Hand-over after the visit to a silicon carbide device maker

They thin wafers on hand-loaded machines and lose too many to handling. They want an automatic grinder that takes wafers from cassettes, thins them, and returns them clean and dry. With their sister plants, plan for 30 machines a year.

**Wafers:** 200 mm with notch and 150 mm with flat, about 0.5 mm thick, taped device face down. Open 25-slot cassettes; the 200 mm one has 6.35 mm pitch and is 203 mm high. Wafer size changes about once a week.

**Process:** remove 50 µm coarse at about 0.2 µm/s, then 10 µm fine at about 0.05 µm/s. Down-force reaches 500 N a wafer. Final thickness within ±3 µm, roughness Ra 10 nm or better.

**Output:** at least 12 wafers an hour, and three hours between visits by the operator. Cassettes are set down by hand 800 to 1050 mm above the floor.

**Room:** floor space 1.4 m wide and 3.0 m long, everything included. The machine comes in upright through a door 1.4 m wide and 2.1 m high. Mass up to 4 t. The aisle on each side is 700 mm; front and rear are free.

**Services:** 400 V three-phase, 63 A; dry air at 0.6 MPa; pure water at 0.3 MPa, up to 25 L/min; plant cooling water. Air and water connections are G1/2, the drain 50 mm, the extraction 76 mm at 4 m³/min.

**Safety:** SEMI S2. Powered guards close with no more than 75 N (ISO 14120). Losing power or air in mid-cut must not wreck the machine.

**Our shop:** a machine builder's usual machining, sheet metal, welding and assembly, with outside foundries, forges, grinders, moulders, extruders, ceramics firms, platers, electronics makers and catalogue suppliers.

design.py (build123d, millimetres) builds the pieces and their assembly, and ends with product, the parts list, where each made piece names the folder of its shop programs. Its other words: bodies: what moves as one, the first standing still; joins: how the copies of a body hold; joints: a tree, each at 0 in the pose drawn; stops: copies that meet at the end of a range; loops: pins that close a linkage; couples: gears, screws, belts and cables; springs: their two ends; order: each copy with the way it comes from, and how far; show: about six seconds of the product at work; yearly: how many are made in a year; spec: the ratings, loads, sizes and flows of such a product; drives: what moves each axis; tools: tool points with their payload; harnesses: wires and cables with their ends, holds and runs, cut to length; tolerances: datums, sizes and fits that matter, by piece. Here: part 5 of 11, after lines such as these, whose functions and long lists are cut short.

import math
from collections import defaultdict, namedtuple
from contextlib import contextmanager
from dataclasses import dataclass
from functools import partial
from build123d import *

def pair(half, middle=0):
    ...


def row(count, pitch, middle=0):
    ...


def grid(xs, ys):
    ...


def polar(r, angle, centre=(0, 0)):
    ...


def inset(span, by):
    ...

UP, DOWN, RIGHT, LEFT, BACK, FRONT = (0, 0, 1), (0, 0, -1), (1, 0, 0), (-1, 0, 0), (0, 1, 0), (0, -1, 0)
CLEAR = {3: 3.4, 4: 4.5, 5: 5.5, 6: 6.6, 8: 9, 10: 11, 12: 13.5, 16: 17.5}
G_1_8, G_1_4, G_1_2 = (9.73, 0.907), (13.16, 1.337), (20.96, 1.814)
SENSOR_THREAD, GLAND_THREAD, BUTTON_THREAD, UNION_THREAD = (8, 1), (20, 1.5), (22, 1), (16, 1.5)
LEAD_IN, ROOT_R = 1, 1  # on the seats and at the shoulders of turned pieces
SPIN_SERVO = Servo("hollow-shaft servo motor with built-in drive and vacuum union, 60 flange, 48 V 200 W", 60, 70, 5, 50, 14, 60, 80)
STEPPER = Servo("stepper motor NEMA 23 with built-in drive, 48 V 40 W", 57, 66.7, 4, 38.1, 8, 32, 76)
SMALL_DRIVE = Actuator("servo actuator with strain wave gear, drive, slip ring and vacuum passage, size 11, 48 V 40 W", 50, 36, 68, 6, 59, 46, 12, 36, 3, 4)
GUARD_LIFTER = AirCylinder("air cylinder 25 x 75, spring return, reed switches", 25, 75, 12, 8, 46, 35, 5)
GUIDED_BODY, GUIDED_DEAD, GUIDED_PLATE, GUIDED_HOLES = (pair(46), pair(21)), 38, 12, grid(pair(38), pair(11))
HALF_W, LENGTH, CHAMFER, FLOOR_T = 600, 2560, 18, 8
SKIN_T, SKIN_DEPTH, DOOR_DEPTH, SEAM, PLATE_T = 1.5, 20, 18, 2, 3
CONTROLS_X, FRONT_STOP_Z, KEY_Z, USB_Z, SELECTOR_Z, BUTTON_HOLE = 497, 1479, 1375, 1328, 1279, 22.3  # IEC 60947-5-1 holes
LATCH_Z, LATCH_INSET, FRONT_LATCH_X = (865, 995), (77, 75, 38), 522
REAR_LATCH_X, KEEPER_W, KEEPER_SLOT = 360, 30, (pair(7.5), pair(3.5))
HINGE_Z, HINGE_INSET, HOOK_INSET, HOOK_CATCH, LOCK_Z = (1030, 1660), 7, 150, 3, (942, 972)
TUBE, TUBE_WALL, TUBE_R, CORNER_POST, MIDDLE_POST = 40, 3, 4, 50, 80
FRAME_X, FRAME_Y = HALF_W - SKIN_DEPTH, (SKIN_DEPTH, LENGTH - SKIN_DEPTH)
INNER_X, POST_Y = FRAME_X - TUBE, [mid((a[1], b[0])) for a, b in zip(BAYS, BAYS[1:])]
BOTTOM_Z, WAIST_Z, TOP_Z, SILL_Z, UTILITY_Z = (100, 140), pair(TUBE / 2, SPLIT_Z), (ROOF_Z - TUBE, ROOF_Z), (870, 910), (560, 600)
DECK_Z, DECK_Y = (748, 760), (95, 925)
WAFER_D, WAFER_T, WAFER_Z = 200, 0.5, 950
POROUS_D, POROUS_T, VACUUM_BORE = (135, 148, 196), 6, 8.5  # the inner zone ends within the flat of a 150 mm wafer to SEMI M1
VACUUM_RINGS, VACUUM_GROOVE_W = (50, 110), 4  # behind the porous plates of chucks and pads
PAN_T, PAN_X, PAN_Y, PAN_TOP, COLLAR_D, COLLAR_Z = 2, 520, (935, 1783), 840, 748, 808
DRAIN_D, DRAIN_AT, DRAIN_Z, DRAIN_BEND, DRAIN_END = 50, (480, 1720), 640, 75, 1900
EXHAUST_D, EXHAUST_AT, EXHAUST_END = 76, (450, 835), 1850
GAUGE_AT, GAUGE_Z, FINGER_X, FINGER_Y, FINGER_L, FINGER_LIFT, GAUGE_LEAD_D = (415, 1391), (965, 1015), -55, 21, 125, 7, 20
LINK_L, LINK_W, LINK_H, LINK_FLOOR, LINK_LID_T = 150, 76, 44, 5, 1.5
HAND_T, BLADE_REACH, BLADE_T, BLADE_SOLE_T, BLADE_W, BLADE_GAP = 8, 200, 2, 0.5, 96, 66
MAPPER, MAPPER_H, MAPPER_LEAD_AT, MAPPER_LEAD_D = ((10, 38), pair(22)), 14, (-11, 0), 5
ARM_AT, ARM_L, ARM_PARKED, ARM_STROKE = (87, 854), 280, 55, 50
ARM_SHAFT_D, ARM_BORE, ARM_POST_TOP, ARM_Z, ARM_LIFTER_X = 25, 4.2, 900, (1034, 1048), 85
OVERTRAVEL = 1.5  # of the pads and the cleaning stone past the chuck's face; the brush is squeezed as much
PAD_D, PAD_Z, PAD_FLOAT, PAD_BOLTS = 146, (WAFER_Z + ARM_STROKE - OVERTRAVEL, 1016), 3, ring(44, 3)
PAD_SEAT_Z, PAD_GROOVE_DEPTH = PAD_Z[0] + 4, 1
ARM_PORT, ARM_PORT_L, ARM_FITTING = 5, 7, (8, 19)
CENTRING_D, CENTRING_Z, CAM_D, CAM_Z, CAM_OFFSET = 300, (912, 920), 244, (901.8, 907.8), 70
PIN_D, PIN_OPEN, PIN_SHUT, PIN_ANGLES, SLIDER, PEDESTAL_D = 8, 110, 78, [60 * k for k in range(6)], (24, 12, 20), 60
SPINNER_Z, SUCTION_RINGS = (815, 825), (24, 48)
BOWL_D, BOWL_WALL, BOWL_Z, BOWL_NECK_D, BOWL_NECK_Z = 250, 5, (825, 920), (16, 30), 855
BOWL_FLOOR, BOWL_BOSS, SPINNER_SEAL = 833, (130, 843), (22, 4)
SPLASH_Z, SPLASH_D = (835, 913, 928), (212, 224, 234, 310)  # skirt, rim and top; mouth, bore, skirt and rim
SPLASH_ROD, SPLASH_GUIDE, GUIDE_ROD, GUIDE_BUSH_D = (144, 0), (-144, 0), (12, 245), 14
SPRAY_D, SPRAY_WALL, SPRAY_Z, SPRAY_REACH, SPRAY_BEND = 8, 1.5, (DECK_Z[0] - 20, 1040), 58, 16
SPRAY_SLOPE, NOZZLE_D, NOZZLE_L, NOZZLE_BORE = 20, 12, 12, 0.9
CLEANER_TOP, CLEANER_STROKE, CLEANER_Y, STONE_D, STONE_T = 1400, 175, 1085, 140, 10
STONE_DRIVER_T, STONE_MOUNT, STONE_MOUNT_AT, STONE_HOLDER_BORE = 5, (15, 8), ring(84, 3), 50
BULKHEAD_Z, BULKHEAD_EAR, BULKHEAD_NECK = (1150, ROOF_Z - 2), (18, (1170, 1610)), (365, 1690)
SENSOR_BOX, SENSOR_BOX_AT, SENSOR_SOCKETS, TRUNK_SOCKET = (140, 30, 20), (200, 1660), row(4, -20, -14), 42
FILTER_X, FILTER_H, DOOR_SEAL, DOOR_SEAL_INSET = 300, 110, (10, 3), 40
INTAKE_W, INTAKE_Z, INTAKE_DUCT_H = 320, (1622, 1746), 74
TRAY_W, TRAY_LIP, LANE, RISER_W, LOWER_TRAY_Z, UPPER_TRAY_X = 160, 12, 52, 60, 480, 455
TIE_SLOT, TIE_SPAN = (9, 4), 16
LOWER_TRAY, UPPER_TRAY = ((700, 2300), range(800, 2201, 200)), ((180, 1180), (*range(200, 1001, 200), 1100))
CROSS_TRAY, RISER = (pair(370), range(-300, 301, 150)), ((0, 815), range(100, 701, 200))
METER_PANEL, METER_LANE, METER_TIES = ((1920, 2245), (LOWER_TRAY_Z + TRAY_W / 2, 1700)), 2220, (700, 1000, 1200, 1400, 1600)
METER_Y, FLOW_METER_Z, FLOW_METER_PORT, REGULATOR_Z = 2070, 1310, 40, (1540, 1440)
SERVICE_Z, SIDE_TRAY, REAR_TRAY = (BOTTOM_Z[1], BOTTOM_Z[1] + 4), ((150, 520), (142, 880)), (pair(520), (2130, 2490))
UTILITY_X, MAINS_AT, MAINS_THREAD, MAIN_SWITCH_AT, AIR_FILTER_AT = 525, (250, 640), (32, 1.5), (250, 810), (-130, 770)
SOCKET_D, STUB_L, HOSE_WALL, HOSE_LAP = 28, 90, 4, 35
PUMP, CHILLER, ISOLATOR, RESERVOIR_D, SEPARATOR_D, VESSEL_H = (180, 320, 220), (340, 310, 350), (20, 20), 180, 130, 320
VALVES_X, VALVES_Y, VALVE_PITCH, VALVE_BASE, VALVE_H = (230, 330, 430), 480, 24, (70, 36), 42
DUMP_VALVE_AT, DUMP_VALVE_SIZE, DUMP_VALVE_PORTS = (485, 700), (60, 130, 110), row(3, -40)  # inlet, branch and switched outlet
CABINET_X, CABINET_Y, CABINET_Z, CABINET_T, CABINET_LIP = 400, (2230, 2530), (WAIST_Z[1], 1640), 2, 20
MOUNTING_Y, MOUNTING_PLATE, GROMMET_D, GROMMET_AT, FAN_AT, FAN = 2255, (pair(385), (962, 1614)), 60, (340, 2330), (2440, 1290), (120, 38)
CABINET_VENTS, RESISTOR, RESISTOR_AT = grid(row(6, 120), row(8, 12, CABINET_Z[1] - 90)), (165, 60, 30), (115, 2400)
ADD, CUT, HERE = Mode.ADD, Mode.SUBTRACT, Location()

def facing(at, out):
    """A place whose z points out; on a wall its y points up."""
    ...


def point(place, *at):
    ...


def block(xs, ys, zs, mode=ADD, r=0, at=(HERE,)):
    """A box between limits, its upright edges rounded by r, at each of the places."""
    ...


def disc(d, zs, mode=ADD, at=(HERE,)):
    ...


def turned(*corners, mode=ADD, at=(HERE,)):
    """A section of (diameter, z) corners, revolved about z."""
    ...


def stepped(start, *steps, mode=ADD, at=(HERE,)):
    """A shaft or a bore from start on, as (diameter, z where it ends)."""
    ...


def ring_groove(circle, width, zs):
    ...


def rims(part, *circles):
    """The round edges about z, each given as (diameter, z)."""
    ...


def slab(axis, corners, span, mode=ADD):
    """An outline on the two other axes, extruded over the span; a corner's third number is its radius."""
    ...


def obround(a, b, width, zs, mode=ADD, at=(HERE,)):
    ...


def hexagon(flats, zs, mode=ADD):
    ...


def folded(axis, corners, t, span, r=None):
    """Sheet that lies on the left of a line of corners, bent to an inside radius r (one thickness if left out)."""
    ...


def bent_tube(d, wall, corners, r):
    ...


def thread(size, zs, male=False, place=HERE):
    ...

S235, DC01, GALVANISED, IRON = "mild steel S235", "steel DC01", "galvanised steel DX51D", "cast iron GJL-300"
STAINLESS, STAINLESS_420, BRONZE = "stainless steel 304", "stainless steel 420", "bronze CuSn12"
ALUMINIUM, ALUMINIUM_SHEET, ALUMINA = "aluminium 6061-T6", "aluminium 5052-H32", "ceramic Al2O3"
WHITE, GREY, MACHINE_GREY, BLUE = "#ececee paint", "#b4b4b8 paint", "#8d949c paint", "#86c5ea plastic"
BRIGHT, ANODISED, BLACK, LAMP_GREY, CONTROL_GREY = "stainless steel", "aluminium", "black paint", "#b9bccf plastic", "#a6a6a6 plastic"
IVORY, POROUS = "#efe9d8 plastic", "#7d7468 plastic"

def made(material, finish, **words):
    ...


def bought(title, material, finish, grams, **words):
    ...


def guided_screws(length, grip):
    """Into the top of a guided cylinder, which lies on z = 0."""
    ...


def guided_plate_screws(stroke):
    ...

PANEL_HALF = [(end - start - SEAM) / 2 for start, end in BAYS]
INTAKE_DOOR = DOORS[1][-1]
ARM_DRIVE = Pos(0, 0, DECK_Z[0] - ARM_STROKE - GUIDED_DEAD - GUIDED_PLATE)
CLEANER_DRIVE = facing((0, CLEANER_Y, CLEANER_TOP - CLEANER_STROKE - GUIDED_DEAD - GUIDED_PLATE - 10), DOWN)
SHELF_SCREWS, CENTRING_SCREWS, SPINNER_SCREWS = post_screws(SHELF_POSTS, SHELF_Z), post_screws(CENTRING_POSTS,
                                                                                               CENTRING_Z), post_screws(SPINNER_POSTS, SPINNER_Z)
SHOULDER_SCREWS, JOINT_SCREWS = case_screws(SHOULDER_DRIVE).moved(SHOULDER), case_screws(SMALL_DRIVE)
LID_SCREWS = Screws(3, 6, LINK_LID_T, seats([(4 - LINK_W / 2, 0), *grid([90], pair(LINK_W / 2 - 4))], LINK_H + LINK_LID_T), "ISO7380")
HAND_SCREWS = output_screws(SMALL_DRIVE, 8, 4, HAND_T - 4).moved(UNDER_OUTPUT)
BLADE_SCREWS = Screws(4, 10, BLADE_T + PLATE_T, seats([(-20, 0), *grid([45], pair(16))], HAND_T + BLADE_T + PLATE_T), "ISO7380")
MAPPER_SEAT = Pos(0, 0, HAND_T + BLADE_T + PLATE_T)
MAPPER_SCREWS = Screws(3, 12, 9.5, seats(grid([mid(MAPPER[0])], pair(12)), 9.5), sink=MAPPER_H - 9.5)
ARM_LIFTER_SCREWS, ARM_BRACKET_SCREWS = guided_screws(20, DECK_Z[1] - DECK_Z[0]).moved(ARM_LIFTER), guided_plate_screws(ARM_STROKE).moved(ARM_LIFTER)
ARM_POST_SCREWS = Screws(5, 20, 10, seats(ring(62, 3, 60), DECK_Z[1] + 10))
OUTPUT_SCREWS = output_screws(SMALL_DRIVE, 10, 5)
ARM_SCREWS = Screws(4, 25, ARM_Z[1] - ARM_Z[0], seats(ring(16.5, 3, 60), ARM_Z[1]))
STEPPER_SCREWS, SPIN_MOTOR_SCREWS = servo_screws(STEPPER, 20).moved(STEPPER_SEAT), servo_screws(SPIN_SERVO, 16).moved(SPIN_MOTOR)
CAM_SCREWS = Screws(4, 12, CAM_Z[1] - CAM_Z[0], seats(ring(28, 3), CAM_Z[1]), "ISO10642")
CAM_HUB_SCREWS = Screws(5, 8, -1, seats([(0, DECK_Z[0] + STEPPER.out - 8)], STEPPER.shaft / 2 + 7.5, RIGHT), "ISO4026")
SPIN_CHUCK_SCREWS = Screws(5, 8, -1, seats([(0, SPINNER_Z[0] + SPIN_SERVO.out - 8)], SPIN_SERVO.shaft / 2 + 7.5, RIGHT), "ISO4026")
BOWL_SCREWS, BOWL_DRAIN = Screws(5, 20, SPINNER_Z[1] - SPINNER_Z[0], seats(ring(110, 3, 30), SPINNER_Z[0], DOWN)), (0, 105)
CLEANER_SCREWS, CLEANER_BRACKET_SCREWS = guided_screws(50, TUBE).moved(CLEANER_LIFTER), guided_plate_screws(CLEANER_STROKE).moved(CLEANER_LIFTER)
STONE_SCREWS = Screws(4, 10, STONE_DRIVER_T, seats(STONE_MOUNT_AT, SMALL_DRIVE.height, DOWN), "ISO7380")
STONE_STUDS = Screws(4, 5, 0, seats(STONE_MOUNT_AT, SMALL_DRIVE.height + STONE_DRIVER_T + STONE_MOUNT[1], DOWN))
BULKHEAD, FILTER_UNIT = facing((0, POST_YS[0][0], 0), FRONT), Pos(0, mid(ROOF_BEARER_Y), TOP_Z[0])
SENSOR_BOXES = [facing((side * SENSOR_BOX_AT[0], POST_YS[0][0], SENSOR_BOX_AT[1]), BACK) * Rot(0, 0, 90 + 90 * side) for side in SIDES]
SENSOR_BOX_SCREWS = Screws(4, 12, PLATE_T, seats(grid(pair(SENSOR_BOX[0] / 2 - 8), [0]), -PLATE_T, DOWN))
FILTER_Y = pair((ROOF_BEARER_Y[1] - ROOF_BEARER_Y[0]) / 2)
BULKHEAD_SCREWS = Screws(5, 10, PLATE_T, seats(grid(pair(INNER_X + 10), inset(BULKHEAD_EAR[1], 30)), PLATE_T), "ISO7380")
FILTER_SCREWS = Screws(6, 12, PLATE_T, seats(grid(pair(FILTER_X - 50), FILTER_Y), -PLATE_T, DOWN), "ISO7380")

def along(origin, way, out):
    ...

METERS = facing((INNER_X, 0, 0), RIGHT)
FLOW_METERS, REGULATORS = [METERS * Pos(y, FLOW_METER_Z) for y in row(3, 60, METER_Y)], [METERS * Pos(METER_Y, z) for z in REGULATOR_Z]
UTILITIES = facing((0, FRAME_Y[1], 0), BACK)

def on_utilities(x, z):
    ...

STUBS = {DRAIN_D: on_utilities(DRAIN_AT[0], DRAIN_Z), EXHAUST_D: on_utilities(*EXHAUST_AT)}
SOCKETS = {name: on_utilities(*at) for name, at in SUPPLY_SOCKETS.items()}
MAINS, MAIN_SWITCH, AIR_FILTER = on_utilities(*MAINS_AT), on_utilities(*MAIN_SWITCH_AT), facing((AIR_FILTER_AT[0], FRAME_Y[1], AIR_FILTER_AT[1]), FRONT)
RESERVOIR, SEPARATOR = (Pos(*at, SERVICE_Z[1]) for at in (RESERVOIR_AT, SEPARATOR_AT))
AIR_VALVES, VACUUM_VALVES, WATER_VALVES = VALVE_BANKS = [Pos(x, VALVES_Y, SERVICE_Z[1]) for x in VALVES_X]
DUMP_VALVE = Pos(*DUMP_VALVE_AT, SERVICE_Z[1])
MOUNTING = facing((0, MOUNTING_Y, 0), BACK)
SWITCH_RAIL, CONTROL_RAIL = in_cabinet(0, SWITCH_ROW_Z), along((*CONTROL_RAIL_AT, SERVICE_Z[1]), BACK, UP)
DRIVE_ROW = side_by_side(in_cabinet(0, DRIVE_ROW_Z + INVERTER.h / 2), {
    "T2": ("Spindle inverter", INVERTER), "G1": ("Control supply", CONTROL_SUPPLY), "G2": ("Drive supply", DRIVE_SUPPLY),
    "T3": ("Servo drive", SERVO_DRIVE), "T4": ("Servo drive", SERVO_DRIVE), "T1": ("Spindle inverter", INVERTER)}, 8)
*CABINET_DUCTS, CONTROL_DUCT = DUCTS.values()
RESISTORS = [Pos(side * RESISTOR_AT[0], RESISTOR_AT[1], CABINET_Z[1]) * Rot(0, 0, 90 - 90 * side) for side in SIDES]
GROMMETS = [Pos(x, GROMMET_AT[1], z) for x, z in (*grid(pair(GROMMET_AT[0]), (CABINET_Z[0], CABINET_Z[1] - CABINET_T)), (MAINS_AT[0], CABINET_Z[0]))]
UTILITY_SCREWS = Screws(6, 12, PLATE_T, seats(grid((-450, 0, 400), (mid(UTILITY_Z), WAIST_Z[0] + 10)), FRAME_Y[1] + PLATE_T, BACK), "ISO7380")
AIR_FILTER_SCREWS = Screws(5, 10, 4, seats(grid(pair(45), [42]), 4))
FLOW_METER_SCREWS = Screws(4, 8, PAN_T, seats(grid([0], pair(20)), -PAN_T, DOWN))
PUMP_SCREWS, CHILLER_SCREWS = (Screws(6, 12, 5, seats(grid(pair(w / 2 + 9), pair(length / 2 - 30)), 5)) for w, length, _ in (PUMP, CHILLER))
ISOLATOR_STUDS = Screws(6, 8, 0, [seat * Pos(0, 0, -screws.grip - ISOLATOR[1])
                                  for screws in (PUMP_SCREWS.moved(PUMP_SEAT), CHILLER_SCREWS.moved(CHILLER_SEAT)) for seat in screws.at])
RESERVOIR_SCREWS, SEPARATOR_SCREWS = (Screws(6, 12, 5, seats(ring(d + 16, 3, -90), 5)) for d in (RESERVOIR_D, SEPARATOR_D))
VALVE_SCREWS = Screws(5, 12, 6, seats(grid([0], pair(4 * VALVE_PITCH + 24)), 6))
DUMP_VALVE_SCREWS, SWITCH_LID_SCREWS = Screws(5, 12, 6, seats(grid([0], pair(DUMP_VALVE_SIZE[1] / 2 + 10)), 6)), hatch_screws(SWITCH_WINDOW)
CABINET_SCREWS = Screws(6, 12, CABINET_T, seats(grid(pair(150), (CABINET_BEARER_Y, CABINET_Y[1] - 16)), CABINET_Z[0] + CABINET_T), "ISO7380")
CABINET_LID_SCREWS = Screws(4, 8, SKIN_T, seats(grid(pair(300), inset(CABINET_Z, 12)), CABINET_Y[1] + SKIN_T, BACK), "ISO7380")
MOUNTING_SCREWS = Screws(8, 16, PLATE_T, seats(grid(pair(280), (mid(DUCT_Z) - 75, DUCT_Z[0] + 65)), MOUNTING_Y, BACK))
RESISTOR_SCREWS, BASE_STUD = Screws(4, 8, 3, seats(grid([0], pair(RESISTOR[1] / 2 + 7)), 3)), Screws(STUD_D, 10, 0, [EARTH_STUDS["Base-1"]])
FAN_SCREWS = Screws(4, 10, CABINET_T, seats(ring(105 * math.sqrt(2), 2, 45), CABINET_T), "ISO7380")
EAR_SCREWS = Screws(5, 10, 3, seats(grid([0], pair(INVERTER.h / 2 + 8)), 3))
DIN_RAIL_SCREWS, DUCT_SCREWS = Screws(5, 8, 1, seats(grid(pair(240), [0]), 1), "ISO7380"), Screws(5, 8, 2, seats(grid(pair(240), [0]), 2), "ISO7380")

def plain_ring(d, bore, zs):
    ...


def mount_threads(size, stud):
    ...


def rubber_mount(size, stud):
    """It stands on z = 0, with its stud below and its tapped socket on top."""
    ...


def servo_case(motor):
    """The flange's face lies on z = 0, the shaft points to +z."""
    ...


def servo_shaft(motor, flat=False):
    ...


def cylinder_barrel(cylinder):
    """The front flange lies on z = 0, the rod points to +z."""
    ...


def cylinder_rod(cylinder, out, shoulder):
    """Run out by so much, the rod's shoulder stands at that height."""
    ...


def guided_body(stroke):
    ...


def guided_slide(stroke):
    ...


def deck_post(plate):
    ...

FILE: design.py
@made(STAINLESS, BRIGHT)
def make_link_lid():
    half, end = LINK_W / 2, LINK_L - SMALL_DRIVE.flange / 2 - 0.5
    with BuildPart() as lid:
        slab("Z", [(-half, -half, half - 1), (end, -half, 2), (end, half, 2), (-half, half, half - 1)], (LINK_H, LINK_H + LINK_LID_T))
        LID_SCREWS.clear()
    return lid.part


HAND_PLAN, BLADE_PORTS = ((-28, 56), pair(25)), grid([BLADE_REACH], pair((BLADE_W + BLADE_GAP) / 4))


@made(ALUMINIUM, ANODISED)
def make_robot_hand():
    with BuildPart() as hand:
        block(*HAND_PLAN, (0, HAND_T), r=10)
        disc(2.5, (0, HAND_T), CUT)
        disc(MAPPER_LEAD_D, (0, HAND_T), CUT, [MAPPER_LEAD_AT])
        HAND_SCREWS.clear()
        BLADE_SCREWS.tap(depth=HAND_T)
    return hand.part


def fork(zs):
    (root, _), (_, neck), crotch, tip = *HAND_PLAN, BLADE_REACH - 38, BLADE_REACH + 45
    side = [(root, neck, 10), (crotch - 60, neck, 20), (crotch - 30, BLADE_W / 2, 20),
            (tip, BLADE_W / 2, 6), (tip, BLADE_GAP / 2, 6), (crotch, BLADE_GAP / 2, 25)]
    slab("Z", side + [(x, -y, r) for x, y, r in side[::-1]], zs)
    disc(MAPPER_LEAD_D, zs, CUT, [MAPPER_LEAD_AT])
    BLADE_SCREWS.clear()


@made(ALUMINA, IVORY)
def make_blade():
    """The vacuum runs in grooves of its underside to a port on each tine."""
    low, top, branch = HAND_T + BLADE_SOLE_T, HAND_T + BLADE_T, (BLADE_REACH - 105, 0)
    with BuildPart() as blade:
        fork((low, top))
        obround((0, 0), branch, 4, (low, low + 0.6), CUT)
        for x, y in BLADE_PORTS:
            obround(branch, (x - 55, y), 3.5, (low, low + 0.6), CUT)
            obround((x - 55, y), (x, y), 3, (low, low + 0.6), CUT)
        disc(2, (low, top), CUT, BLADE_PORTS)
        obround((-25, 0), (25, 0), 8, (top - 0.3, top), CUT, BLADE_PORTS)
    return blade.part


@made(ALUMINA, IVORY)
def make_blade_sole():
    with BuildPart() as sole:
        fork((HAND_T, HAND_T + BLADE_SOLE_T))
        disc(2.5, (HAND_T, HAND_T + BLADE_SOLE_T), CUT)
    return sole.part


@made(STAINLESS, BRIGHT)
def make_blade_clamp():
    with BuildPart() as clamp:
        block(*HAND_PLAN, (HAND_T + BLADE_T, HAND_T + BLADE_T + PLATE_T), r=10)
        disc(MAPPER_LEAD_D, (-PLATE_T, 0), CUT, [MAPPER_SEAT * Pos(*MAPPER_LEAD_AT)])
        BLADE_SCREWS.clear()
        MAPPER_SCREWS.moved(MAPPER_SEAT).tap()
    return clamp.part


@bought("reflective wafer mapping sensor, class 1, 45 mm range, 12 to 48 V 1 W", "aluminium", "black plastic", 35)
def make_mapping_sensor():
    """With the wrist turned across the cassette's mouth, it finds the wafers' edges as the lift runs past the slots."""
    with BuildPart() as sensor:
        block(*MAPPER, (0, MAPPER_H), r=2)
        block(inset(MAPPER[0], 4), pair(1, MAPPER[1][1]), inset((0, MAPPER_H), 4), CUT)  # its window
        MAPPER_SCREWS.clear()
    return sensor.part


# ---- Transfer arms ----
ARM_CYLINDER = "guided air cylinder 25 x 50 with end lock and reed switches"


@bought(ARM_CYLINDER, "aluminium", ANODISED, 750, threads=guided_screws(0, 0).threads(depth=14))
def make_arm_cylinder():
    return guided_body(ARM_STROKE)


@bought(ARM_CYLINDER, "steel", "steel", 520, threads=guided_plate_screws(ARM_STROKE).threads(depth=GUIDED_PLATE - 1))
def make_arm_cylinder_slide():
    return guided_slide(ARM_STROKE)


@made(ALUMINIUM, ANODISED)
def make_arm_bracket():
    with BuildPart() as bracket:
        block((-38, ARM_LIFTER_X + 21), GUIDED_BODY[0], (-10, 0), r=6, at=[ARM_DRIVE])
        disc(SMALL_DRIVE.body, (-10, 0), CUT, [ARM_DRIVE])
        ARM_BRACKET_SCREWS.clear()
        JOINT_SCREWS.moved(ARM_DRIVE).tap(depth=10)
    return bracket.part


ARM_BUSH_D, ARM_BUSH_L = 28, 25


@made(ALUMINIUM, ANODISED)
def make_arm_post():
    foot = DECK_Z[1]
    with BuildPart() as post:
        stepped(foot, (76, foot + ARM_POST_SCREWS.grip), (44, ARM_POST_TOP))
        stepped(foot, (ARM_SHAFT_D + 1, ARM_POST_TOP - ARM_BUSH_L), (ARM_BUSH_D, ARM_POST_TOP), mode=CUT)
        chamfer(rims(post, (ARM_BUSH_D, ARM_POST_TOP)), LEAD_IN)
        ARM_POST_SCREWS.clear()
    return post.part


@bought("dry polymer bush 25 x 28 x 25", "PEEK", "#d8c98a plastic", 5)
def make_arm_bush():
    return plain_ring(ARM_BUSH_D, ARM_SHAFT_D + 0.06, (ARM_POST_TOP - ARM_BUSH_L, ARM_POST_TOP))


@made(STAINLESS, BRIGHT)
def make_arm_shaft():
    foot = point(ARM_DRIVE)[2] + SMALL_DRIVE.height
    with BuildPart() as shaft:
        stepped(foot, (SMALL_DRIVE.output - 2, foot + OUTPUT_SCREWS.grip), (ARM_SHAFT_D, ARM_Z[0]))
        chamfer(rims(shaft, (ARM_SHAFT_D, ARM_Z[0])), LEAD_IN)
        stepped(foot, (ARM_BORE, ARM_Z[0] - ARM_PORT_L), (ARM_PORT, ARM_Z[0]), mode=CUT)  # vacuum
        OUTPUT_SCREWS.moved(ARM_DRIVE).clear()
        ARM_SCREWS.tap()
    return shaft.part

@made(ALUMINIUM, ANODISED)
def make_transfer_arm():
    side = [(-18, 18, 16), (ARM_L - 60, 18, 30), (ARM_L - 32, 30, 30), (ARM_L + 32, 30, 26)]
    with BuildPart() as arm:
        slab("Z", side + [(x, -y, r) for x, y, r in side[::-1]], ARM_Z)
        disc(ARM_FITTING[0] + 1, ARM_Z, CUT, [(0, 0), (ARM_L, 0)])
        disc(6.2, ARM_Z, CUT, [(ARM_L + x, y) for x, y in PAD_BOLTS])
        ARM_SCREWS.clear()
    return arm.part


@made(ALUMINIUM, ANODISED)
def make_pad_frame():
    """The porous pad is bonded to the lands between the vacuum grooves, which bear the air's pressure on the wafer."""
    (low, top), boss, grooves = PAD_Z, ARM_Z[0] - PAD_FLOAT, (PAD_SEAT_Z, PAD_SEAT_Z + PAD_GROOVE_DEPTH)
    with BuildPart() as frame:
        stepped(low, (PAD_D, top), (20, boss))
        stepped(low, (POROUS_D[0], PAD_SEAT_Z), (ARM_BORE, boss - ARM_PORT_L), (ARM_PORT, boss), mode=CUT)
        for circle in VACUUM_RINGS:
            ring_groove(circle, VACUUM_GROOVE_W, grooves)
        obround(*grid([0], pair(VACUUM_RINGS[-1] / 2)), VACUUM_GROOVE_W, grooves, CUT)
        disc(4, (top - 7, top), CUT, PAD_BOLTS)
    return frame.part


@made(ALUMINA, POROUS)
def make_porous_pad():
    with BuildPart() as pad:
        disc(POROUS_D[0] - 0.4, (PAD_Z[0], PAD_SEAT_Z))
    return pad.part


@bought("round push-in fitting M5 for 4 mm tube, with seal and hexagon socket", "stainless steel", BRIGHT, 4, threads=[thread(ARM_PORT, (0, -4), male=True)])
def make_arm_fitting():
    with BuildPart() as fitting:
        stepped(-4, (ARM_PORT, 0), ARM_FITTING)
        hexagon(2.5, (-4, ARM_FITTING[1]), CUT)
    return fitting.part


@bought("shoulder screw 6 x 32, M4", "stainless steel", BRIGHT, 10, threads=[thread(4, (PAD_Z[1], PAD_Z[1] - 5.5), male=True)])
def make_pad_bolt():
    with BuildPart() as bolt:
        stepped(PAD_Z[1] - 5.5, (4, PAD_Z[1]), (6, ARM_Z[1]), (10, ARM_Z[1] + 4.5))
        hexagon(3, (ARM_Z[1] + 2, ARM_Z[1] + 4.5), CUT)
    return bolt.part


@made(STAINLESS, BRIGHT)
def make_pad_spring():
    return plain_ring(8, 6.8, (0, ARM_Z[0] - PAD_Z[1]))


# ---- Centring table ----
@made(ALUMINIUM, ANODISED)
def make_centring_post():
    return deck_post(CENTRING_Z)


@bought(STEPPER.title, "aluminium and steel", BLACK, 850)
def make_centring_motor():
    return servo_case(STEPPER)


@bought(STEPPER.title, "steel", "steel", 200)
def make_centring_motor_shaft():
    return servo_shaft(STEPPER, flat=True)


@made(ALUMINIUM, ANODISED)
def make_cam_hub():
    foot = DECK_Z[1] + 3
    with BuildPart() as hub:
        stepped(foot, (24, CAM_Z[0] - 16), (38, CAM_Z[0]), (11.97, CAM_Z[1] - 1))
        disc(STEPPER.shaft, (foot, DECK_Z[0] + STEPPER.out + 2), CUT)
        CAM_HUB_SCREWS.tap()
        CAM_SCREWS.tap()
    return hub.part


def cam_lag(r):
    """How far a pin at radius r stands round from the foot of its straight slot."""
    return math.degrees(math.acos(CAM_OFFSET / r))


CAM_SLOTS = [Rot(0, 0, angle + cam_lag(PIN_OPEN)) for angle in PIN_ANGLES]


@made(ALUMINIUM, ANODISED)
def make_centring_cam():
    with BuildPart() as cam:
        add(plain_ring(CAM_D, 12, CAM_Z))
        obround(*[polar(r, -cam_lag(r)) for r in (PIN_SHUT - 1, PIN_OPEN + 1)], PIN_D + 0.1, CAM_Z, CUT, CAM_SLOTS)
        CAM_SCREWS.clear()
    return cam.part


@made(ALUMINIUM, ANODISED)
def make_centring_plate():
    length, width, _ = SLIDER
    with BuildPart() as plate:
        add(plain_ring(CENTRING_D, 20, CENTRING_Z))
        block((PIN_SHUT - length / 2, PIN_OPEN + length / 2), pair(width / 2), CENTRING_Z, CUT, 4.5, [Rot(0, 0, angle) for angle in PIN_ANGLES])
        CENTRING_SCREWS[1].clear()
    return plate.part


@made("PEEK", "#c9b99a plastic")
def make_centring_slider():
    length, width, flange = SLIDER
    with BuildPart() as slider:
        block(pair(length / 2), pair(flange / 2), (CAM_Z[1] + 0.1, CENTRING_Z[0] - 0.1), r=5)
        block(pair(length / 2), pair(width / 2 - 0.04), (CAM_Z[1] + 0.1, CENTRING_Z[1]), r=5)
        disc(PIN_D, (CAM_Z[1], CENTRING_Z[1]), CUT)
    return slider.part


@made("PEEK", "#c9b99a plastic")
def make_centring_pin():
    with BuildPart() as pin:
        disc(PIN_D + 0.04, (CAM_Z[0], WAFER_Z + 5))
    return pin.part


@made("PEEK", "#c9b99a plastic")
def make_centring_pedestal():
    with BuildPart() as pedestal:
        stepped(CENTRING_Z[0], (20.06, CENTRING_Z[1]), (PEDESTAL_D, WAFER_Z))
        disc(PEDESTAL_D - 10, (WAFER_Z - 1, WAFER_Z), CUT)
    return pedestal.part


# ---- Spinner and chuck cleaner ----
@made(ALUMINIUM, ANODISED)
def make_spinner_post():
    return deck_post(SPINNER_Z)


@made(ALUMINIUM, ANODISED)
def make_spinner_plate():
    with BuildPart() as plate:
        add(plain_ring(180, SPIN_SERVO.spigot, SPINNER_Z))
        SPINNER_SCREWS[1].clear()
        SPIN_MOTOR_SCREWS.tap()
        BOWL_SCREWS.clear()
    return plate.part


@bought(SPIN_SERVO.title, "aluminium and steel", BLACK, 850)
def make_spinner_motor():
    return servo_case(SPIN_SERVO)


@bought(SPIN_SERVO.title, "stainless steel", BRIGHT, 250)
def make_spinner_motor_shaft():
    return servo_shaft(SPIN_SERVO, flat=True)


@made("PP", "#e6e2d4 plastic")
def make_spinner_bowl():
    """Its screws end blind in the boss, so that only the drain pierces the floor."""
    (low, top), floor, (bore, neck), inside = BOWL_Z, BOWL_FLOOR, BOWL_NECK_D, BOWL_D - 2 * BOWL_WALL
    with BuildPart() as bowl:
        turned((bore, low), (BOWL_D, low), (BOWL_D, top), (inside, top), (inside, floor), (BOWL_BOSS[0], floor), BOWL_BOSS,
               (neck, BOWL_BOSS[1]), (neck, BOWL_NECK_Z), (bore, BOWL_NECK_Z))
        disc(SPINNER_SEAL[0], (BOWL_NECK_Z - SPINNER_SEAL[1], BOWL_NECK_Z), CUT)
        disc(G_1_2[0], (low, floor), CUT, [BOWL_DRAIN])
        BOWL_SCREWS.tap()
    return bowl.part


@bought("radial shaft seal 14 x 22 x 4, FKM", "rubber FKM", "black rubber", 2)
def make_spinner_seal():
    (d, width), lip = SPINNER_SEAL, SPIN_SERVO.shaft - 0.3
    with BuildPart() as seal:
        turned((d + 0.2, -width), (d + 0.2, 0), (d - 3, 0), (d - 3, 1.5 - width), (lip + 3, 1.5 - width), (lip + 2, 0), (lip, 0), (lip + 1.5, -width))
    return seal.part


@made("PEEK", "#c9b99a plastic")
def make_spin_chuck():
    low = BOWL_NECK_Z + 1
    with BuildPart() as chuck:
        stepped(low, (30, WAFER_Z - 8), (PEDESTAL_D, WAFER_Z))
        stepped(low, (SPIN_SERVO.shaft, SPINNER_Z[0] + SPIN_SERVO.out), (4.5, WAFER_Z), mode=CUT)
        for d in SUCTION_RINGS:
            turned((d - 2, WAFER_Z - 1), (d + 2, WAFER_Z - 1), (d + 2, WAFER_Z), (d - 2, WAFER_Z), mode=CUT)
        block(pair(SUCTION_RINGS[-1] / 2), pair(1), (WAFER_Z - 1, WAFER_Z), CUT)
        SPIN_CHUCK_SCREWS.tap()
    return chuck.part


@made("PP", "#e6e2d4 plastic")
def make_splash_guard():
    """Its skirt hangs inside the bowl, raised or lowered, and leads the rinse water into it."""
    (low, flange, top), (mouth, bore, skirt, rim) = SPLASH_Z, SPLASH_D
    with BuildPart() as guard:
        turned((bore, low), (skirt, low), (skirt, top - 5), (BOWL_D + 6, top - 5), (BOWL_D + 6, flange), (rim, flange), (rim, top),
               (mouth, top), (mouth, top - 4), (bore, top - 10))
        disc(GUARD_LIFTER.stud, (flange, top), CUT, [SPLASH_ROD, SPLASH_GUIDE])
    return guard.part


@bought("precision shaft 12 x 245 with M8 stud and flats", "stainless steel", BRIGHT, 220, threads=[thread(GUARD_LIFTER.stud, (0, 12), male=True)])
def make_guide_rod():
    d, length = GUIDE_ROD
    with BuildPart() as rod:
        stepped(-length, (d, 0), (GUARD_LIFTER.stud, 12))
        chamfer(rims(rod, (d, -length)), LEAD_IN)
        block(pair(d / 2), pair(1), (-30, -20), CUT, at=grid([0], pair(d / 2)))
    return rod.part


@bought("flanged dry polymer bush 12 x 14 x 12", "PEEK", "#d8c98a plastic", 1)
def make_guide_bush():
    with BuildPart() as bush:
        stepped(DECK_Z[0] + 1, (GUIDE_BUSH_D, DECK_Z[1]), (20, DECK_Z[1] + 1))
        disc(GUIDE_ROD[0] + 0.1, inset(DECK_Z, -1), CUT)
    return bush.part


SPLASH_REACH = SPLASH_Z[1] - DECK_Z[0]


@bought(GUARD_LIFTER.title, "aluminium", ANODISED, 190)
def make_guard_cylinder():
    return cylinder_barrel(GUARD_LIFTER)


@bought(GUARD_LIFTER.title, "stainless steel", BRIGHT, 200, threads=[thread(GUARD_LIFTER.stud, (SPLASH_REACH, SPLASH_REACH + 12), male=True)])
def make_guard_rod():
    return cylinder_rod(GUARD_LIFTER, 0, SPLASH_REACH)


SPRAY_PATH = [(0, 0, SPRAY_Z[0]), (0, 0, SPRAY_Z[1]), (SPRAY_REACH, 0, SPRAY_Z[1] - SPRAY_REACH * math.tan(math.radians(SPRAY_SLOPE)))]
NOZZLE = Pos(*SPRAY_PATH[-1]) * Rot(0, 90 + SPRAY_SLOPE, 0)


@made(STAINLESS, BRIGHT)
def make_spray_pipe():
    with BuildPart() as pipe:
        bent_tube(SPRAY_D, SPRAY_WALL, SPRAY_PATH, SPRAY_BEND)
    return pipe.part


@bought("flat fan nozzle, 0.8 l/min at 3 bar, with compression socket for 8 mm tube", "stainless steel", BRIGHT, 14)
def make_spray_nozzle():
    """It gives less than half of the 1.9 l/min that the spinner's drain takes."""
    with BuildPart() as nozzle:
        stepped(-NOZZLE_L, (NOZZLE_D - 1, NOZZLE_L - 4), (SPRAY_D, NOZZLE_L))
        hexagon(NOZZLE_D, (-NOZZLE_L, -2))
        stepped(-NOZZLE_L, (SPRAY_D, 0), (SPRAY_D - 2 * SPRAY_WALL, NOZZLE_L - 2), (NOZZLE_BORE, NOZZLE_L), mode=CUT)
    return nozzle.part


@bought("bored-through compression fitting G1/4 for 8 mm tube", "stainless steel", BRIGHT, 35, threads=[thread(G_1_4, (0, -10), male=True)])
def make_pipe_holder():
    with BuildPart() as holder:
        stepped(-10, (G_1_4[0], 0), (12, 10))
        hexagon(19, (0, 6))
        hexagon(16, (10, 23))
        disc(SPRAY_D, pair(23), CUT)
    return holder.part


CLEANER_CYLINDER = "guided air cylinder 25 x 175 with end lock and reed switches"
STONE_FACE = point(CLEANER_DRIVE)[2] - WAFER_Z - CLEANER_STROKE + OVERTRAVEL  # 0.1 MPa and its weight press it on with 70 N


@bought(CLEANER_CYLINDER, "aluminium", ANODISED, 1700, threads=guided_screws(0, 0).threads(depth=14))
def make_cleaner_cylinder():
    return guided_body(CLEANER_STROKE)


@bought(CLEANER_CYLINDER, "steel", "steel", 850, threads=guided_plate_screws(CLEANER_STROKE).threads(depth=GUIDED_PLATE - 1))
def make_cleaner_slide():
    return guided_slide(CLEANER_STROKE)


@made(ALUMINIUM, ANODISED)
def make_cleaner_bracket():
    with BuildPart() as bracket:
        block(GUIDED_BODY[0], (-38, CLEANER_Y - POST_Y[0] + 21), (-10, 0), r=6, at=[CLEANER_DRIVE])
        disc(SMALL_DRIVE.body, (-10, 0), CUT, [CLEANER_DRIVE])
        CLEANER_BRACKET_SCREWS.clear()
        JOINT_SCREWS.moved(CLEANER_DRIVE).tap(depth=10)
    return bracket.part


@made(STAINLESS, BRIGHT)
def make_stone_driver():
    with BuildPart() as driver:
        disc(100, (SMALL_DRIVE.height, SMALL_DRIVE.height + STONE_DRIVER_T))
        OUTPUT_SCREWS.clear()
        STONE_SCREWS.clear()
    return driver.part


@bought("rubber mount 15 x 8, EPDM 40 Shore, stainless M4 stud and socket", "rubber", "black rubber", 5, threads=mount_threads(STONE_MOUNT, STONE_STUDS))
def make_stone_mount():
    """Three are the stone's gimbal: under 70 N it lies flat on the chuck with its drive up to 0.7 degrees out of square."""
    return rubber_mount(STONE_MOUNT, STONE_STUDS)


@made(ALUMINIUM, ANODISED)
def make_stone_holder():
    with BuildPart() as holder:
        add(plain_ring(STONE_D, STONE_HOLDER_BORE, (point(STONE_STUDS.at[0])[2], STONE_FACE - STONE_T)))
        STONE_STUDS.tap()
    return holder.part


@made(ALUMINA, IVORY)
def make_cleaning_stone():
    return plain_ring(STONE_D, 60, (STONE_FACE - STONE_T, STONE_FACE))


# ---- Clean bay ----
@made(ALUMINIUM_SHEET, ANODISED)
def make_bulkhead():
    """The arms swing under it, and the clean air leaves the same way, toward the mist duct."""
    (low, top), (ear, (ear_low, ear_top)), (neck, shoulder), x = BULKHEAD_Z, BULKHEAD_EAR, BULKHEAD_NECK, INNER_X - 2
    right = [(x, low, 4), (x, ear_low, 4), (INNER_X + ear, ear_low, 4), (INNER_X + ear, ear_top, 4), (x, ear_top, 4),
             (x, shoulder, 4), (neck, shoulder, 20), (neck, top, 4)]
    with BuildPart() as bulkhead:
        slab("Z", right + [(-x, y, r) for x, y, r in right[::-1]], (0, PLATE_T))
        BULKHEAD_SCREWS.clear()
        SENSOR_BOX_SCREWS.moved(*SENSOR_BOXES).clear(BULKHEAD)
    return bulkhead.part


@bought("distribution box IP67 with four M8 sockets and a 12-pole M12 trunk socket", "PBT", "#2f3338 plastic", 110, threads=SENSOR_BOX_SCREWS.threads())
def make_sensor_box():
    length, width, height = SENSOR_BOX
    with BuildPart() as box:
        block(pair(length / 2), pair(width / 2), (0, height - 4), r=6)
        disc(10, (0, height), at=grid(SENSOR_SOCKETS, [0]))
        disc(15, (0, height), at=[(TRUNK_SOCKET, 0)])
        SENSOR_BOX_SCREWS.tap()
    return box.part


@bought("fan filter unit 600 x 560 x 110 with side intake duct and ULPA filter, 400 m3/h, 24 V 40 W", "aluminium", ANODISED, 10500)
def make_fan_filter_unit():
    xs, ys, duct = pair(FILTER_X), inset(FILTER_Y, TUBE / 2), (-FILTER_H, INTAKE_DUCT_H - FILTER_H)
    door, middle, floor = point(FILTER_UNIT.inverse() * INTAKE_DOOR, 0, 0, -SKIN_T - 0.5)
    neck, mouth_ys, mouth_zs = -INNER_X - 5, pair(INTAKE_W / 2, middle), [floor + z for z in INTAKE_Z]
    with BuildPart() as unit:
        block(xs, ys, (-FILTER_H, 0), r=4)
        block(inset(xs, 20), inset(ys, -TUBE), (-FILTER_SCREWS.grip, 0), r=4)
        block(inset(xs, 20), inset(ys, 20), (-FILTER_H, 8 - FILTER_H), CUT)  # the filter's face
        for skin, mode in ((0, ADD), (2, CUT)):  # the duct passes under the cable tray
            (front, back), (inlet_front, inlet_back) = inset(mouth_ys, skin), inset((ys[0] + 10, ys[0] + INTAKE_W + 40), skin)
            block((door, neck - skin), (front, back), inset(mouth_zs, skin), mode)
            slab("Z", [(neck - 5, front), (xs[0], inlet_front), (xs[0] + 15, inlet_front), (xs[0] + 15, inlet_back), (xs[0], inlet_back), (neck - 5, back)],
                 inset(duct, skin), mode)
        FILTER_SCREWS.clear()
    return unit.part


def door_seal(bay):
    """On a rail of the frame; the doors' flanges press a third of its thickness into it."""
    width, t = DOOR_SEAL
    with BuildPart() as strip:
        block(pair(PANEL_HALF[bay] - DOOR_SEAL_INSET), pair(width / 2), (-SKIN_DEPTH, t - SKIN_DEPTH))
    return strip.part


@bought("self-adhesive EPDM foam strip 10 x 3, for the glazed doors", "foam", "black rubber", 4)
def make_long_door_seal():
    return door_seal(0)


@bought("self-adhesive EPDM foam strip 10 x 3, for the plain doors", "foam", "black rubber", 3)
def make_short_door_seal():
    return door_seal(1)


# ---- Trays and meters ----
def tie_slots(places):
    with BuildSketch(mode=Mode.PRIVATE) as slot:
        SlotOverall(*TIE_SLOT)
    punch = extrude(slot.sketch, PLATE_T, both=True, mode=Mode.PRIVATE)
    with Locations(*places), GridLocations(0, TIE_SPAN, 1, 2):
        add(punch, mode=CUT)


def cable_tray(span, stations, width=TRAY_W):
    with BuildPart() as tray:
        folded("X", [(-width / 2, TRAY_LIP), (-width / 2, 0), (width / 2, 0), (width / 2, TRAY_LIP)], SKIN_T, span)
        tie_slots([Pos(*at) for at in grid(stations, row(round(width / LANE), LANE))])
    return tray.part


@made(DC01, WHITE)
def make_lower_tray():
    return cable_tray(*LOWER_TRAY)


@made(DC01, WHITE)
def make_upper_tray():
    return cable_tray(*UPPER_TRAY)


@made(DC01, WHITE)
def make_cross_tray():
    return cable_tray(*CROSS_TRAY)


@made(DC01, WHITE)
def make_cable_riser():
    return cable_tray(*RISER, RISER_W)


METER_RISER = along((INNER_X, METER_LANE, 0), UP, LEFT)


@made(DC01, WHITE)
def make_meter_panel():
    zs = -PAN_T, 0
    with BuildPart() as panel:
        block(*METER_PANEL, zs, r=3, at=[METERS])
        disc(BUTTON_HOLE, zs, CUT, REGULATORS)
        disc(18, zs, CUT, [meter * Pos(0, y) for meter in FLOW_METERS for y in row(3, FLOW_METER_PORT)])
        FLOW_METER_SCREWS.moved(*FLOW_METERS).clear()
        tie_slots([METER_RISER * Pos(z, 0) for z in METER_TIES])
    return panel.part


@bought("float flow meter 1 to 10 l/min with needle valve and low-flow contact 24 V, panel mounting", "acrylic", "clear", 190, threads=FLOW_METER_SCREWS.threads())
def make_flow_meter():
    with BuildPart() as meter:
        block(pair(15), pair(FLOW_METER_PORT + 18), (0, 28), r=2)
        disc(16, (-14, 0), at=grid([0], pair(FLOW_METER_PORT)))
        disc(10, (-8, 0))  # the contact's socket
        disc(18, (28, 44), at=[(0, -FLOW_METER_PORT)])
        disc(6, (-14, 18), CUT, grid([0], pair(FLOW_METER_PORT)))
        turned((0, -45), (8, -45), (12, 45), (0, 45), mode=CUT, at=[facing((0, 0, 18), BACK)])
        FLOW_METER_SCREWS.tap()
    return meter.part


@bought("precision air regulator with gauge, pressure switch 24 V and outlet block",
        "aluminium", ANODISED, 420, threads=[thread(BUTTON_THREAD, (-PAN_T, 12), male=True)])
def make_air_regulator():
    with BuildPart() as regulator:
        block(pair(30), pair(36), (-50, -PAN_T), r=5)
        stepped(-PAN_T, (BUTTON_THREAD[0], 12), (19, 40))
    return regulator.part


def floor_tray(xs, ys, *fastenings):
    with BuildPart() as tray:
        block(xs, ys, SERVICE_Z, r=5)
        for screws in fastenings:
            screws.tap()
    return tray.part


@made(S235, WHITE)
def make_control_tray():
    return floor_tray([-x for x in SIDE_TRAY[0]], SIDE_TRAY[1], DIN_RAIL_SCREWS.moved(CONTROL_RAIL), DUCT_SCREWS.moved(CONTROL_DUCT))


@made(S235, WHITE)
def make_valve_tray():
    return floor_tray(*SIDE_TRAY, VALVE_SCREWS.moved(*VALVE_BANKS), DUMP_VALVE_SCREWS.moved(DUMP_VALVE))


@made(S235, WHITE)
def make_pump_tray():
    with BuildPart() as tray:
        add(floor_tray(*REAR_TRAY, ISOLATOR_STUDS, RESERVOIR_SCREWS.moved(RESERVOIR), SEPARATOR_SCREWS.moved(SEPARATOR)))
        block(pair(HALF_W - HOOK_INSET - 10), (REAR_TRAY[1][1] - 10, FRAME_Y[1] - 10), SERVICE_Z, r=5)  # between the rear cover's hooks
    return tray.part


# ---- Air, water and vacuum ----
@made(STAINLESS, BRIGHT)
def make_utility_plate():
    zs = 0, PLATE_T
    with BuildPart() as plate:
        block(pair(UTILITY_X), (UTILITY_Z[0] + 5, WAIST_Z[0] + 20), zs, r=4, at=[UTILITIES])
        block(*KEEPER_SLOT, zs, CUT, 1, [on_utilities(x, LATCH_Z[0]) for x in pair(REAR_LATCH_X)])
        for d, place in (*STUBS.items(), *grid([SOCKET_D], SOCKETS.values())):
            disc(d + 0.2, zs, CUT, [place])
        disc(MAINS_THREAD[0] + 0.3, zs, CUT, [MAINS])
        disc(BUTTON_HOLE, zs, CUT, [MAIN_SWITCH])
        UTILITY_SCREWS.clear()
        AIR_FILTER_SCREWS.moved(AIR_FILTER).tap()
    return plate.part


STUB_Z, SOCKET_Z = (SKIN_DEPTH - STUB_L, SKIN_DEPTH + 30), (-20, 16)


@made(STAINLESS, BRIGHT)
def make_drain_stub():
    return plain_ring(DRAIN_D, DRAIN_D - 2 * PAN_T, STUB_Z)


@made(STAINLESS, BRIGHT)
def make_exhaust_stub():
    return plain_ring(EXHAUST_D, EXHAUST_D - 2 * PAN_T, STUB_Z)


@made(STAINLESS, BRIGHT, threads=[thread(G_1_2, SOCKET_Z[::-1])])
def make_supply_socket():
    return plain_ring(SOCKET_D, G_1_2[0], SOCKET_Z)  # G1/2 to ISO 228


def hose_span(start):
    return start - HOSE_LAP - FRAME_Y[1], STUB_Z[0] + HOSE_LAP


@bought("PVC spiral hose 50 x 640", "PVC", "#9aa3a8 plastic", 520)
def make_drain_hose():
    return plain_ring(DRAIN_D + 2 * HOSE_WALL, DRAIN_D - 0.06, hose_span(DRAIN_END))


@bought("PVC spiral hose 76 x 690", "PVC", "#9aa3a8 plastic", 840)
def make_exhaust_hose():
    return plain_ring(EXHAUST_D + 2 * HOSE_WALL, EXHAUST_D - 0.06, hose_span(EXHAUST_END))


def hose_clip(d):
    r = d / 2 + HOSE_WALL
    with BuildPart() as clip:
        disc(2 * r + 1.6, pair(6))
        block(pair(11), (r, r + 10), pair(7), r=2)
        disc(2 * r, pair(7), CUT)
    return clip.part


@bought("worm drive hose clip 50 to 70", "stainless steel", BRIGHT, 28)
def make_drain_clip():
    return hose_clip(DRAIN_D)


@bought("worm drive hose clip 70 to 90", "stainless steel", BRIGHT, 33)
def make_exhaust_clip():
    return hose_clip(EXHAUST_D)


@bought("air service unit G3/8: lockable valve, 5 um filter, 0.01 um mist separator", "aluminium", ANODISED, 1100)
def make_air_service_unit():
    with BuildPart() as unit:
        block(pair(80), pair(26), (0, 62), r=4)
        block(pair(55), (0, 50), (0, AIR_FILTER_SCREWS.grip), r=4)
        turned((0, 0), (46, 0), (46, 110), (20, 125), (0, 125), at=[facing((x, 0, 34), FRONT) for x in (0, 53)])
        disc(30, (0, 50), at=[facing((-53, 0, 40), BACK)])
        AIR_FILTER_SCREWS.clear()
    return unit.part


def feet(size, screws):
    block(pair(size[0] / 2 + 18), pair(14), (0, screws.grip), r=4, at=grid([0], pair(size[1] / 2 - 30)))
    screws.clear()


@bought("rubber mount 20 x 20, 40 Shore, M6 stud and socket", "rubber", "black rubber", 16, threads=mount_threads(ISOLATOR, ISOLATOR_STUDS))
def make_isolator():
    return rubber_mount(ISOLATOR, ISOLATOR_STUDS)


@bought("dry claw vacuum pump 25 m3/h with motor starter, 400 V 750 W", "cast iron", "#3a62a8 paint", 27000)
def make_vacuum_pump():
    w, length, h = PUMP
    with BuildPart() as pump:
        block(pair(w / 2), (20, length / 2), (0, h), r=20)
        block(pair(50), (-length / 2 + 10, 20), (0, 50))
        stepped(-length / 2, (150, -110), (136, 0), (165, 20), at=[facing((0, 0, 100), BACK)])
        block(pair(45), (-100, -10), (150, h), r=6)
        feet(PUMP, PUMP_SCREWS)
    return pump.part


@bought("water-cooled spindle chiller 1.5 kW with pump, 400 V 800 W", "steel", "#dcdcd8 paint", 34000)
def make_spindle_chiller():
    w, length, h = CHILLER
    with BuildPart() as chiller:
        block(pair(w / 2), pair(length / 2), (0, h), r=8)
        block(pair(60), pair(2, length / 2), (h - 90, h - 30), CUT)  # display
        feet(CHILLER, CHILLER_SCREWS)
    return chiller.part


def vessel(d, screws):
    with BuildPart() as tank:
        stepped(0, (d + 32, screws.grip), (d, VESSEL_H))
        fillet(tank.edges().group_by(Axis.Z)[-1], 20)
        disc(d - 6, (8, VESSEL_H - 20), CUT)
        disc(8, (8, VESSEL_H), CUT)
        screws.clear()
    return tank.part


@bought("air reservoir 7 l, 10 bar, with check valve", "steel", "#3a62a8 paint", 5800)
def make_air_reservoir():
    """After a loss of air it floats the spindles for 9 s; they are braked to rest in 4.2 s."""
    return vessel(RESERVOIR_D, RESERVOIR_SCREWS)

@bought("vacuum water separator 4 l with float valve and air-driven drain lock", "stainless steel", BRIGHT, 4800)
def make_water_separator():
    """When the lower chamber is full, the float shuts it off from the vacuum and compressed air lifts its water to the drain."""
    with BuildPart() as separator:
        add(vessel(SEPARATOR_D, SEPARATOR_SCREWS))
        add(plain_ring(SEPARATOR_D - 2, 20, pair(2, VESSEL_H / 2)))
        block(pair(20), (-SEPARATOR_D / 2 - 20, 3 - SEPARATOR_D / 2), pair(30, VESSEL_H / 2), r=2)
    return separator.part


def valve_bank(stations):
    """The valves stand on the left of the base, the ports open upward on its right."""
    w, h = VALVE_BASE
    with BuildPart() as bank:
        block(pair(w / 2), pair(4 * VALVE_PITCH + 14), (0, h), r=3)
        block(pair(15), pair(4 * VALVE_PITCH + 32), (0, VALVE_SCREWS.grip), r=3)
        block((-w / 2, -4), pair(VALVE_PITCH / 2 - 1), (h, h + VALVE_H), r=3, at=grid([0], row(stations, VALVE_PITCH)))
        VALVE_SCREWS.clear()
    return bank.part


@bought("safety exhaust valve G1/4, two monitored channels, PL e, soft start, behind a lockable hand exhaust valve and a branch, 24 V 4 W",
        "aluminium", "#e3c928 paint", 1500)
def make_dump_valve():
    w, length, h = DUMP_VALVE_SIZE
    with BuildPart() as valve:
        block(pair(w / 2), pair(length / 2), (0, h), r=4)
        block(pair(15), pair(length / 2 + 18), (0, DUMP_VALVE_SCREWS.grip), r=3)
        stepped(0, (20, 6), (40, 22), at=[facing((w / 2, DUMP_VALVE_PORTS[0], h / 2), RIGHT)])  # the hand valve's knob
        stepped(0, (14, 4), (24, 24), at=[facing((w / 2, DUMP_VALVE_PORTS[2], h / 2), RIGHT)])  # silencer
        DUMP_VALVE_SCREWS.clear()
    return valve.part


@bought("air valve island in two pressure zones, 7 valves, three regulator plates, ejector with vacuum switch, fieldbus node and 4 double inputs, 24 V 9 W",
        "aluminium", "#5c7fb0 plastic", 1600)
def make_air_valves():
    """One regulator plate sets the cleaning stone's force, one lets the shutter close at 0.09 MPa, with 62 N in all,
    and one gives the cassette door 0.5 MPa."""
    return valve_bank(8)


@bought("vacuum valve manifold, 6 stations with vacuum valve, blow-off valve and vacuum switch, 3 with water back-flush, fieldbus node, 24 V 6 W each",
        "aluminium", ANODISED, 2100)
def make_vacuum_valves():
    with BuildPart() as bank:
        add(valve_bank(6))
        block((-30, -10), pair(8), (0, VALVE_BASE[1] + VALVE_H + 14), r=2, at=grid([0], row(6, VALVE_PITCH)))  # the vacuum switches
    return bank.part


@bought("water valve manifold, 6 valves 2/2, 24 V 6 W each", "PPS", "#e6e2d4 plastic", 1500)
def make_water_valves():
    return valve_bank(6)


# ---- Power cabinet and controls ----
@made(DC01, GREY)
def make_cabinet_shell():
    (front, back), (low, top) = CABINET_Y, CABINET_Z
    with BuildPart() as shell:
        folded("X", [(back, top - CABINET_LIP), (back, top), (front, top), (front, low), (back, low), (back, low + CABINET_LIP)], CABINET_T, pair(CABINET_X))
        disc(GROMMET_D, (0, CABINET_T), CUT, GROMMETS)
        CABINET_SCREWS.clear()
        CABINET_LID_SCREWS.tap()
        RESISTOR_SCREWS.moved(*RESISTORS).tap()
    return shell.part


@made(DC01, GREY)
def make_cabinet_side():
    (front, back), (low, top), xs = CABINET_Y, CABINET_Z, pair(CABINET_T / 2)
    with BuildPart() as side:
        slab("X", [(y, z, 2 * CABINET_T) for y, z in ((front, low), (back, low), (back, top), (front, top))], xs)
        fan = facing((0, *FAN_AT), RIGHT)
        disc(FAN[0] - 4, xs, CUT, [fan])
        disc(CLEAR[FAN_SCREWS.d], xs, CUT, [fan * Rot(0, 0, turn) * Pos(point(seat)[:2]) for seat in FAN_SCREWS.at for turn in (0, 90)])
    return side.part


@made(DC01, GREY)
def make_cabinet_lid():
    face = facing((0, CABINET_Y[1], 0), BACK)
    with BuildPart() as lid:
        block(pair(CABINET_X), inset(CABINET_Z, 3), (0, SKIN_T), r=4, at=[face])
        block(pair(50), pair(2.5), (0, SKIN_T), CUT,
              at=[face * Pos(*at) for at in CABINET_VENTS])  # the fans' air leaves here
        CABINET_LID_SCREWS.clear()
    return lid.part


@made(S235, GREY)
def make_mounting_boss():
    return plain_ring(20, MOUNTING_SCREWS.d, (CABINET_Y[0] + CABINET_T - MOUNTING_Y, -PLATE_T))


@made(GALVANISED, "zinc steel")
def make_mounting_plate():
    with BuildPart() as plate:
        block(*MOUNTING_PLATE, (-PLATE_T, 0), r=4, at=[MOUNTING])
        MOUNTING_SCREWS.clear()
        for screws in (EAR_SCREWS.moved(*[place for _, _, place in DRIVE_ROW.values()]), DIN_RAIL_SCREWS.moved(SWITCH_RAIL), DUCT_SCREWS.moved(*CABINET_DUCTS)):
            screws.tap()
    return plate.part


def grommet(d, bore=None):
    with BuildPart() as part:
        stepped(-2, (d + 3, 0), (d, CABINET_T), (d + 4, CABINET_T + 2))
        disc(bore or d - 6, (-2, CABINET_T + 2), CUT)
    return part.part


@bought("open grommet 60", "rubber", "black rubber", 12)
def make_cabinet_grommet():
    return grommet(GROMMET_D)


@bought("open grommet 20", "rubber", "black rubber", 2)
def make_hood_grommet():
    return grommet(GAUGE_LEAD_D)
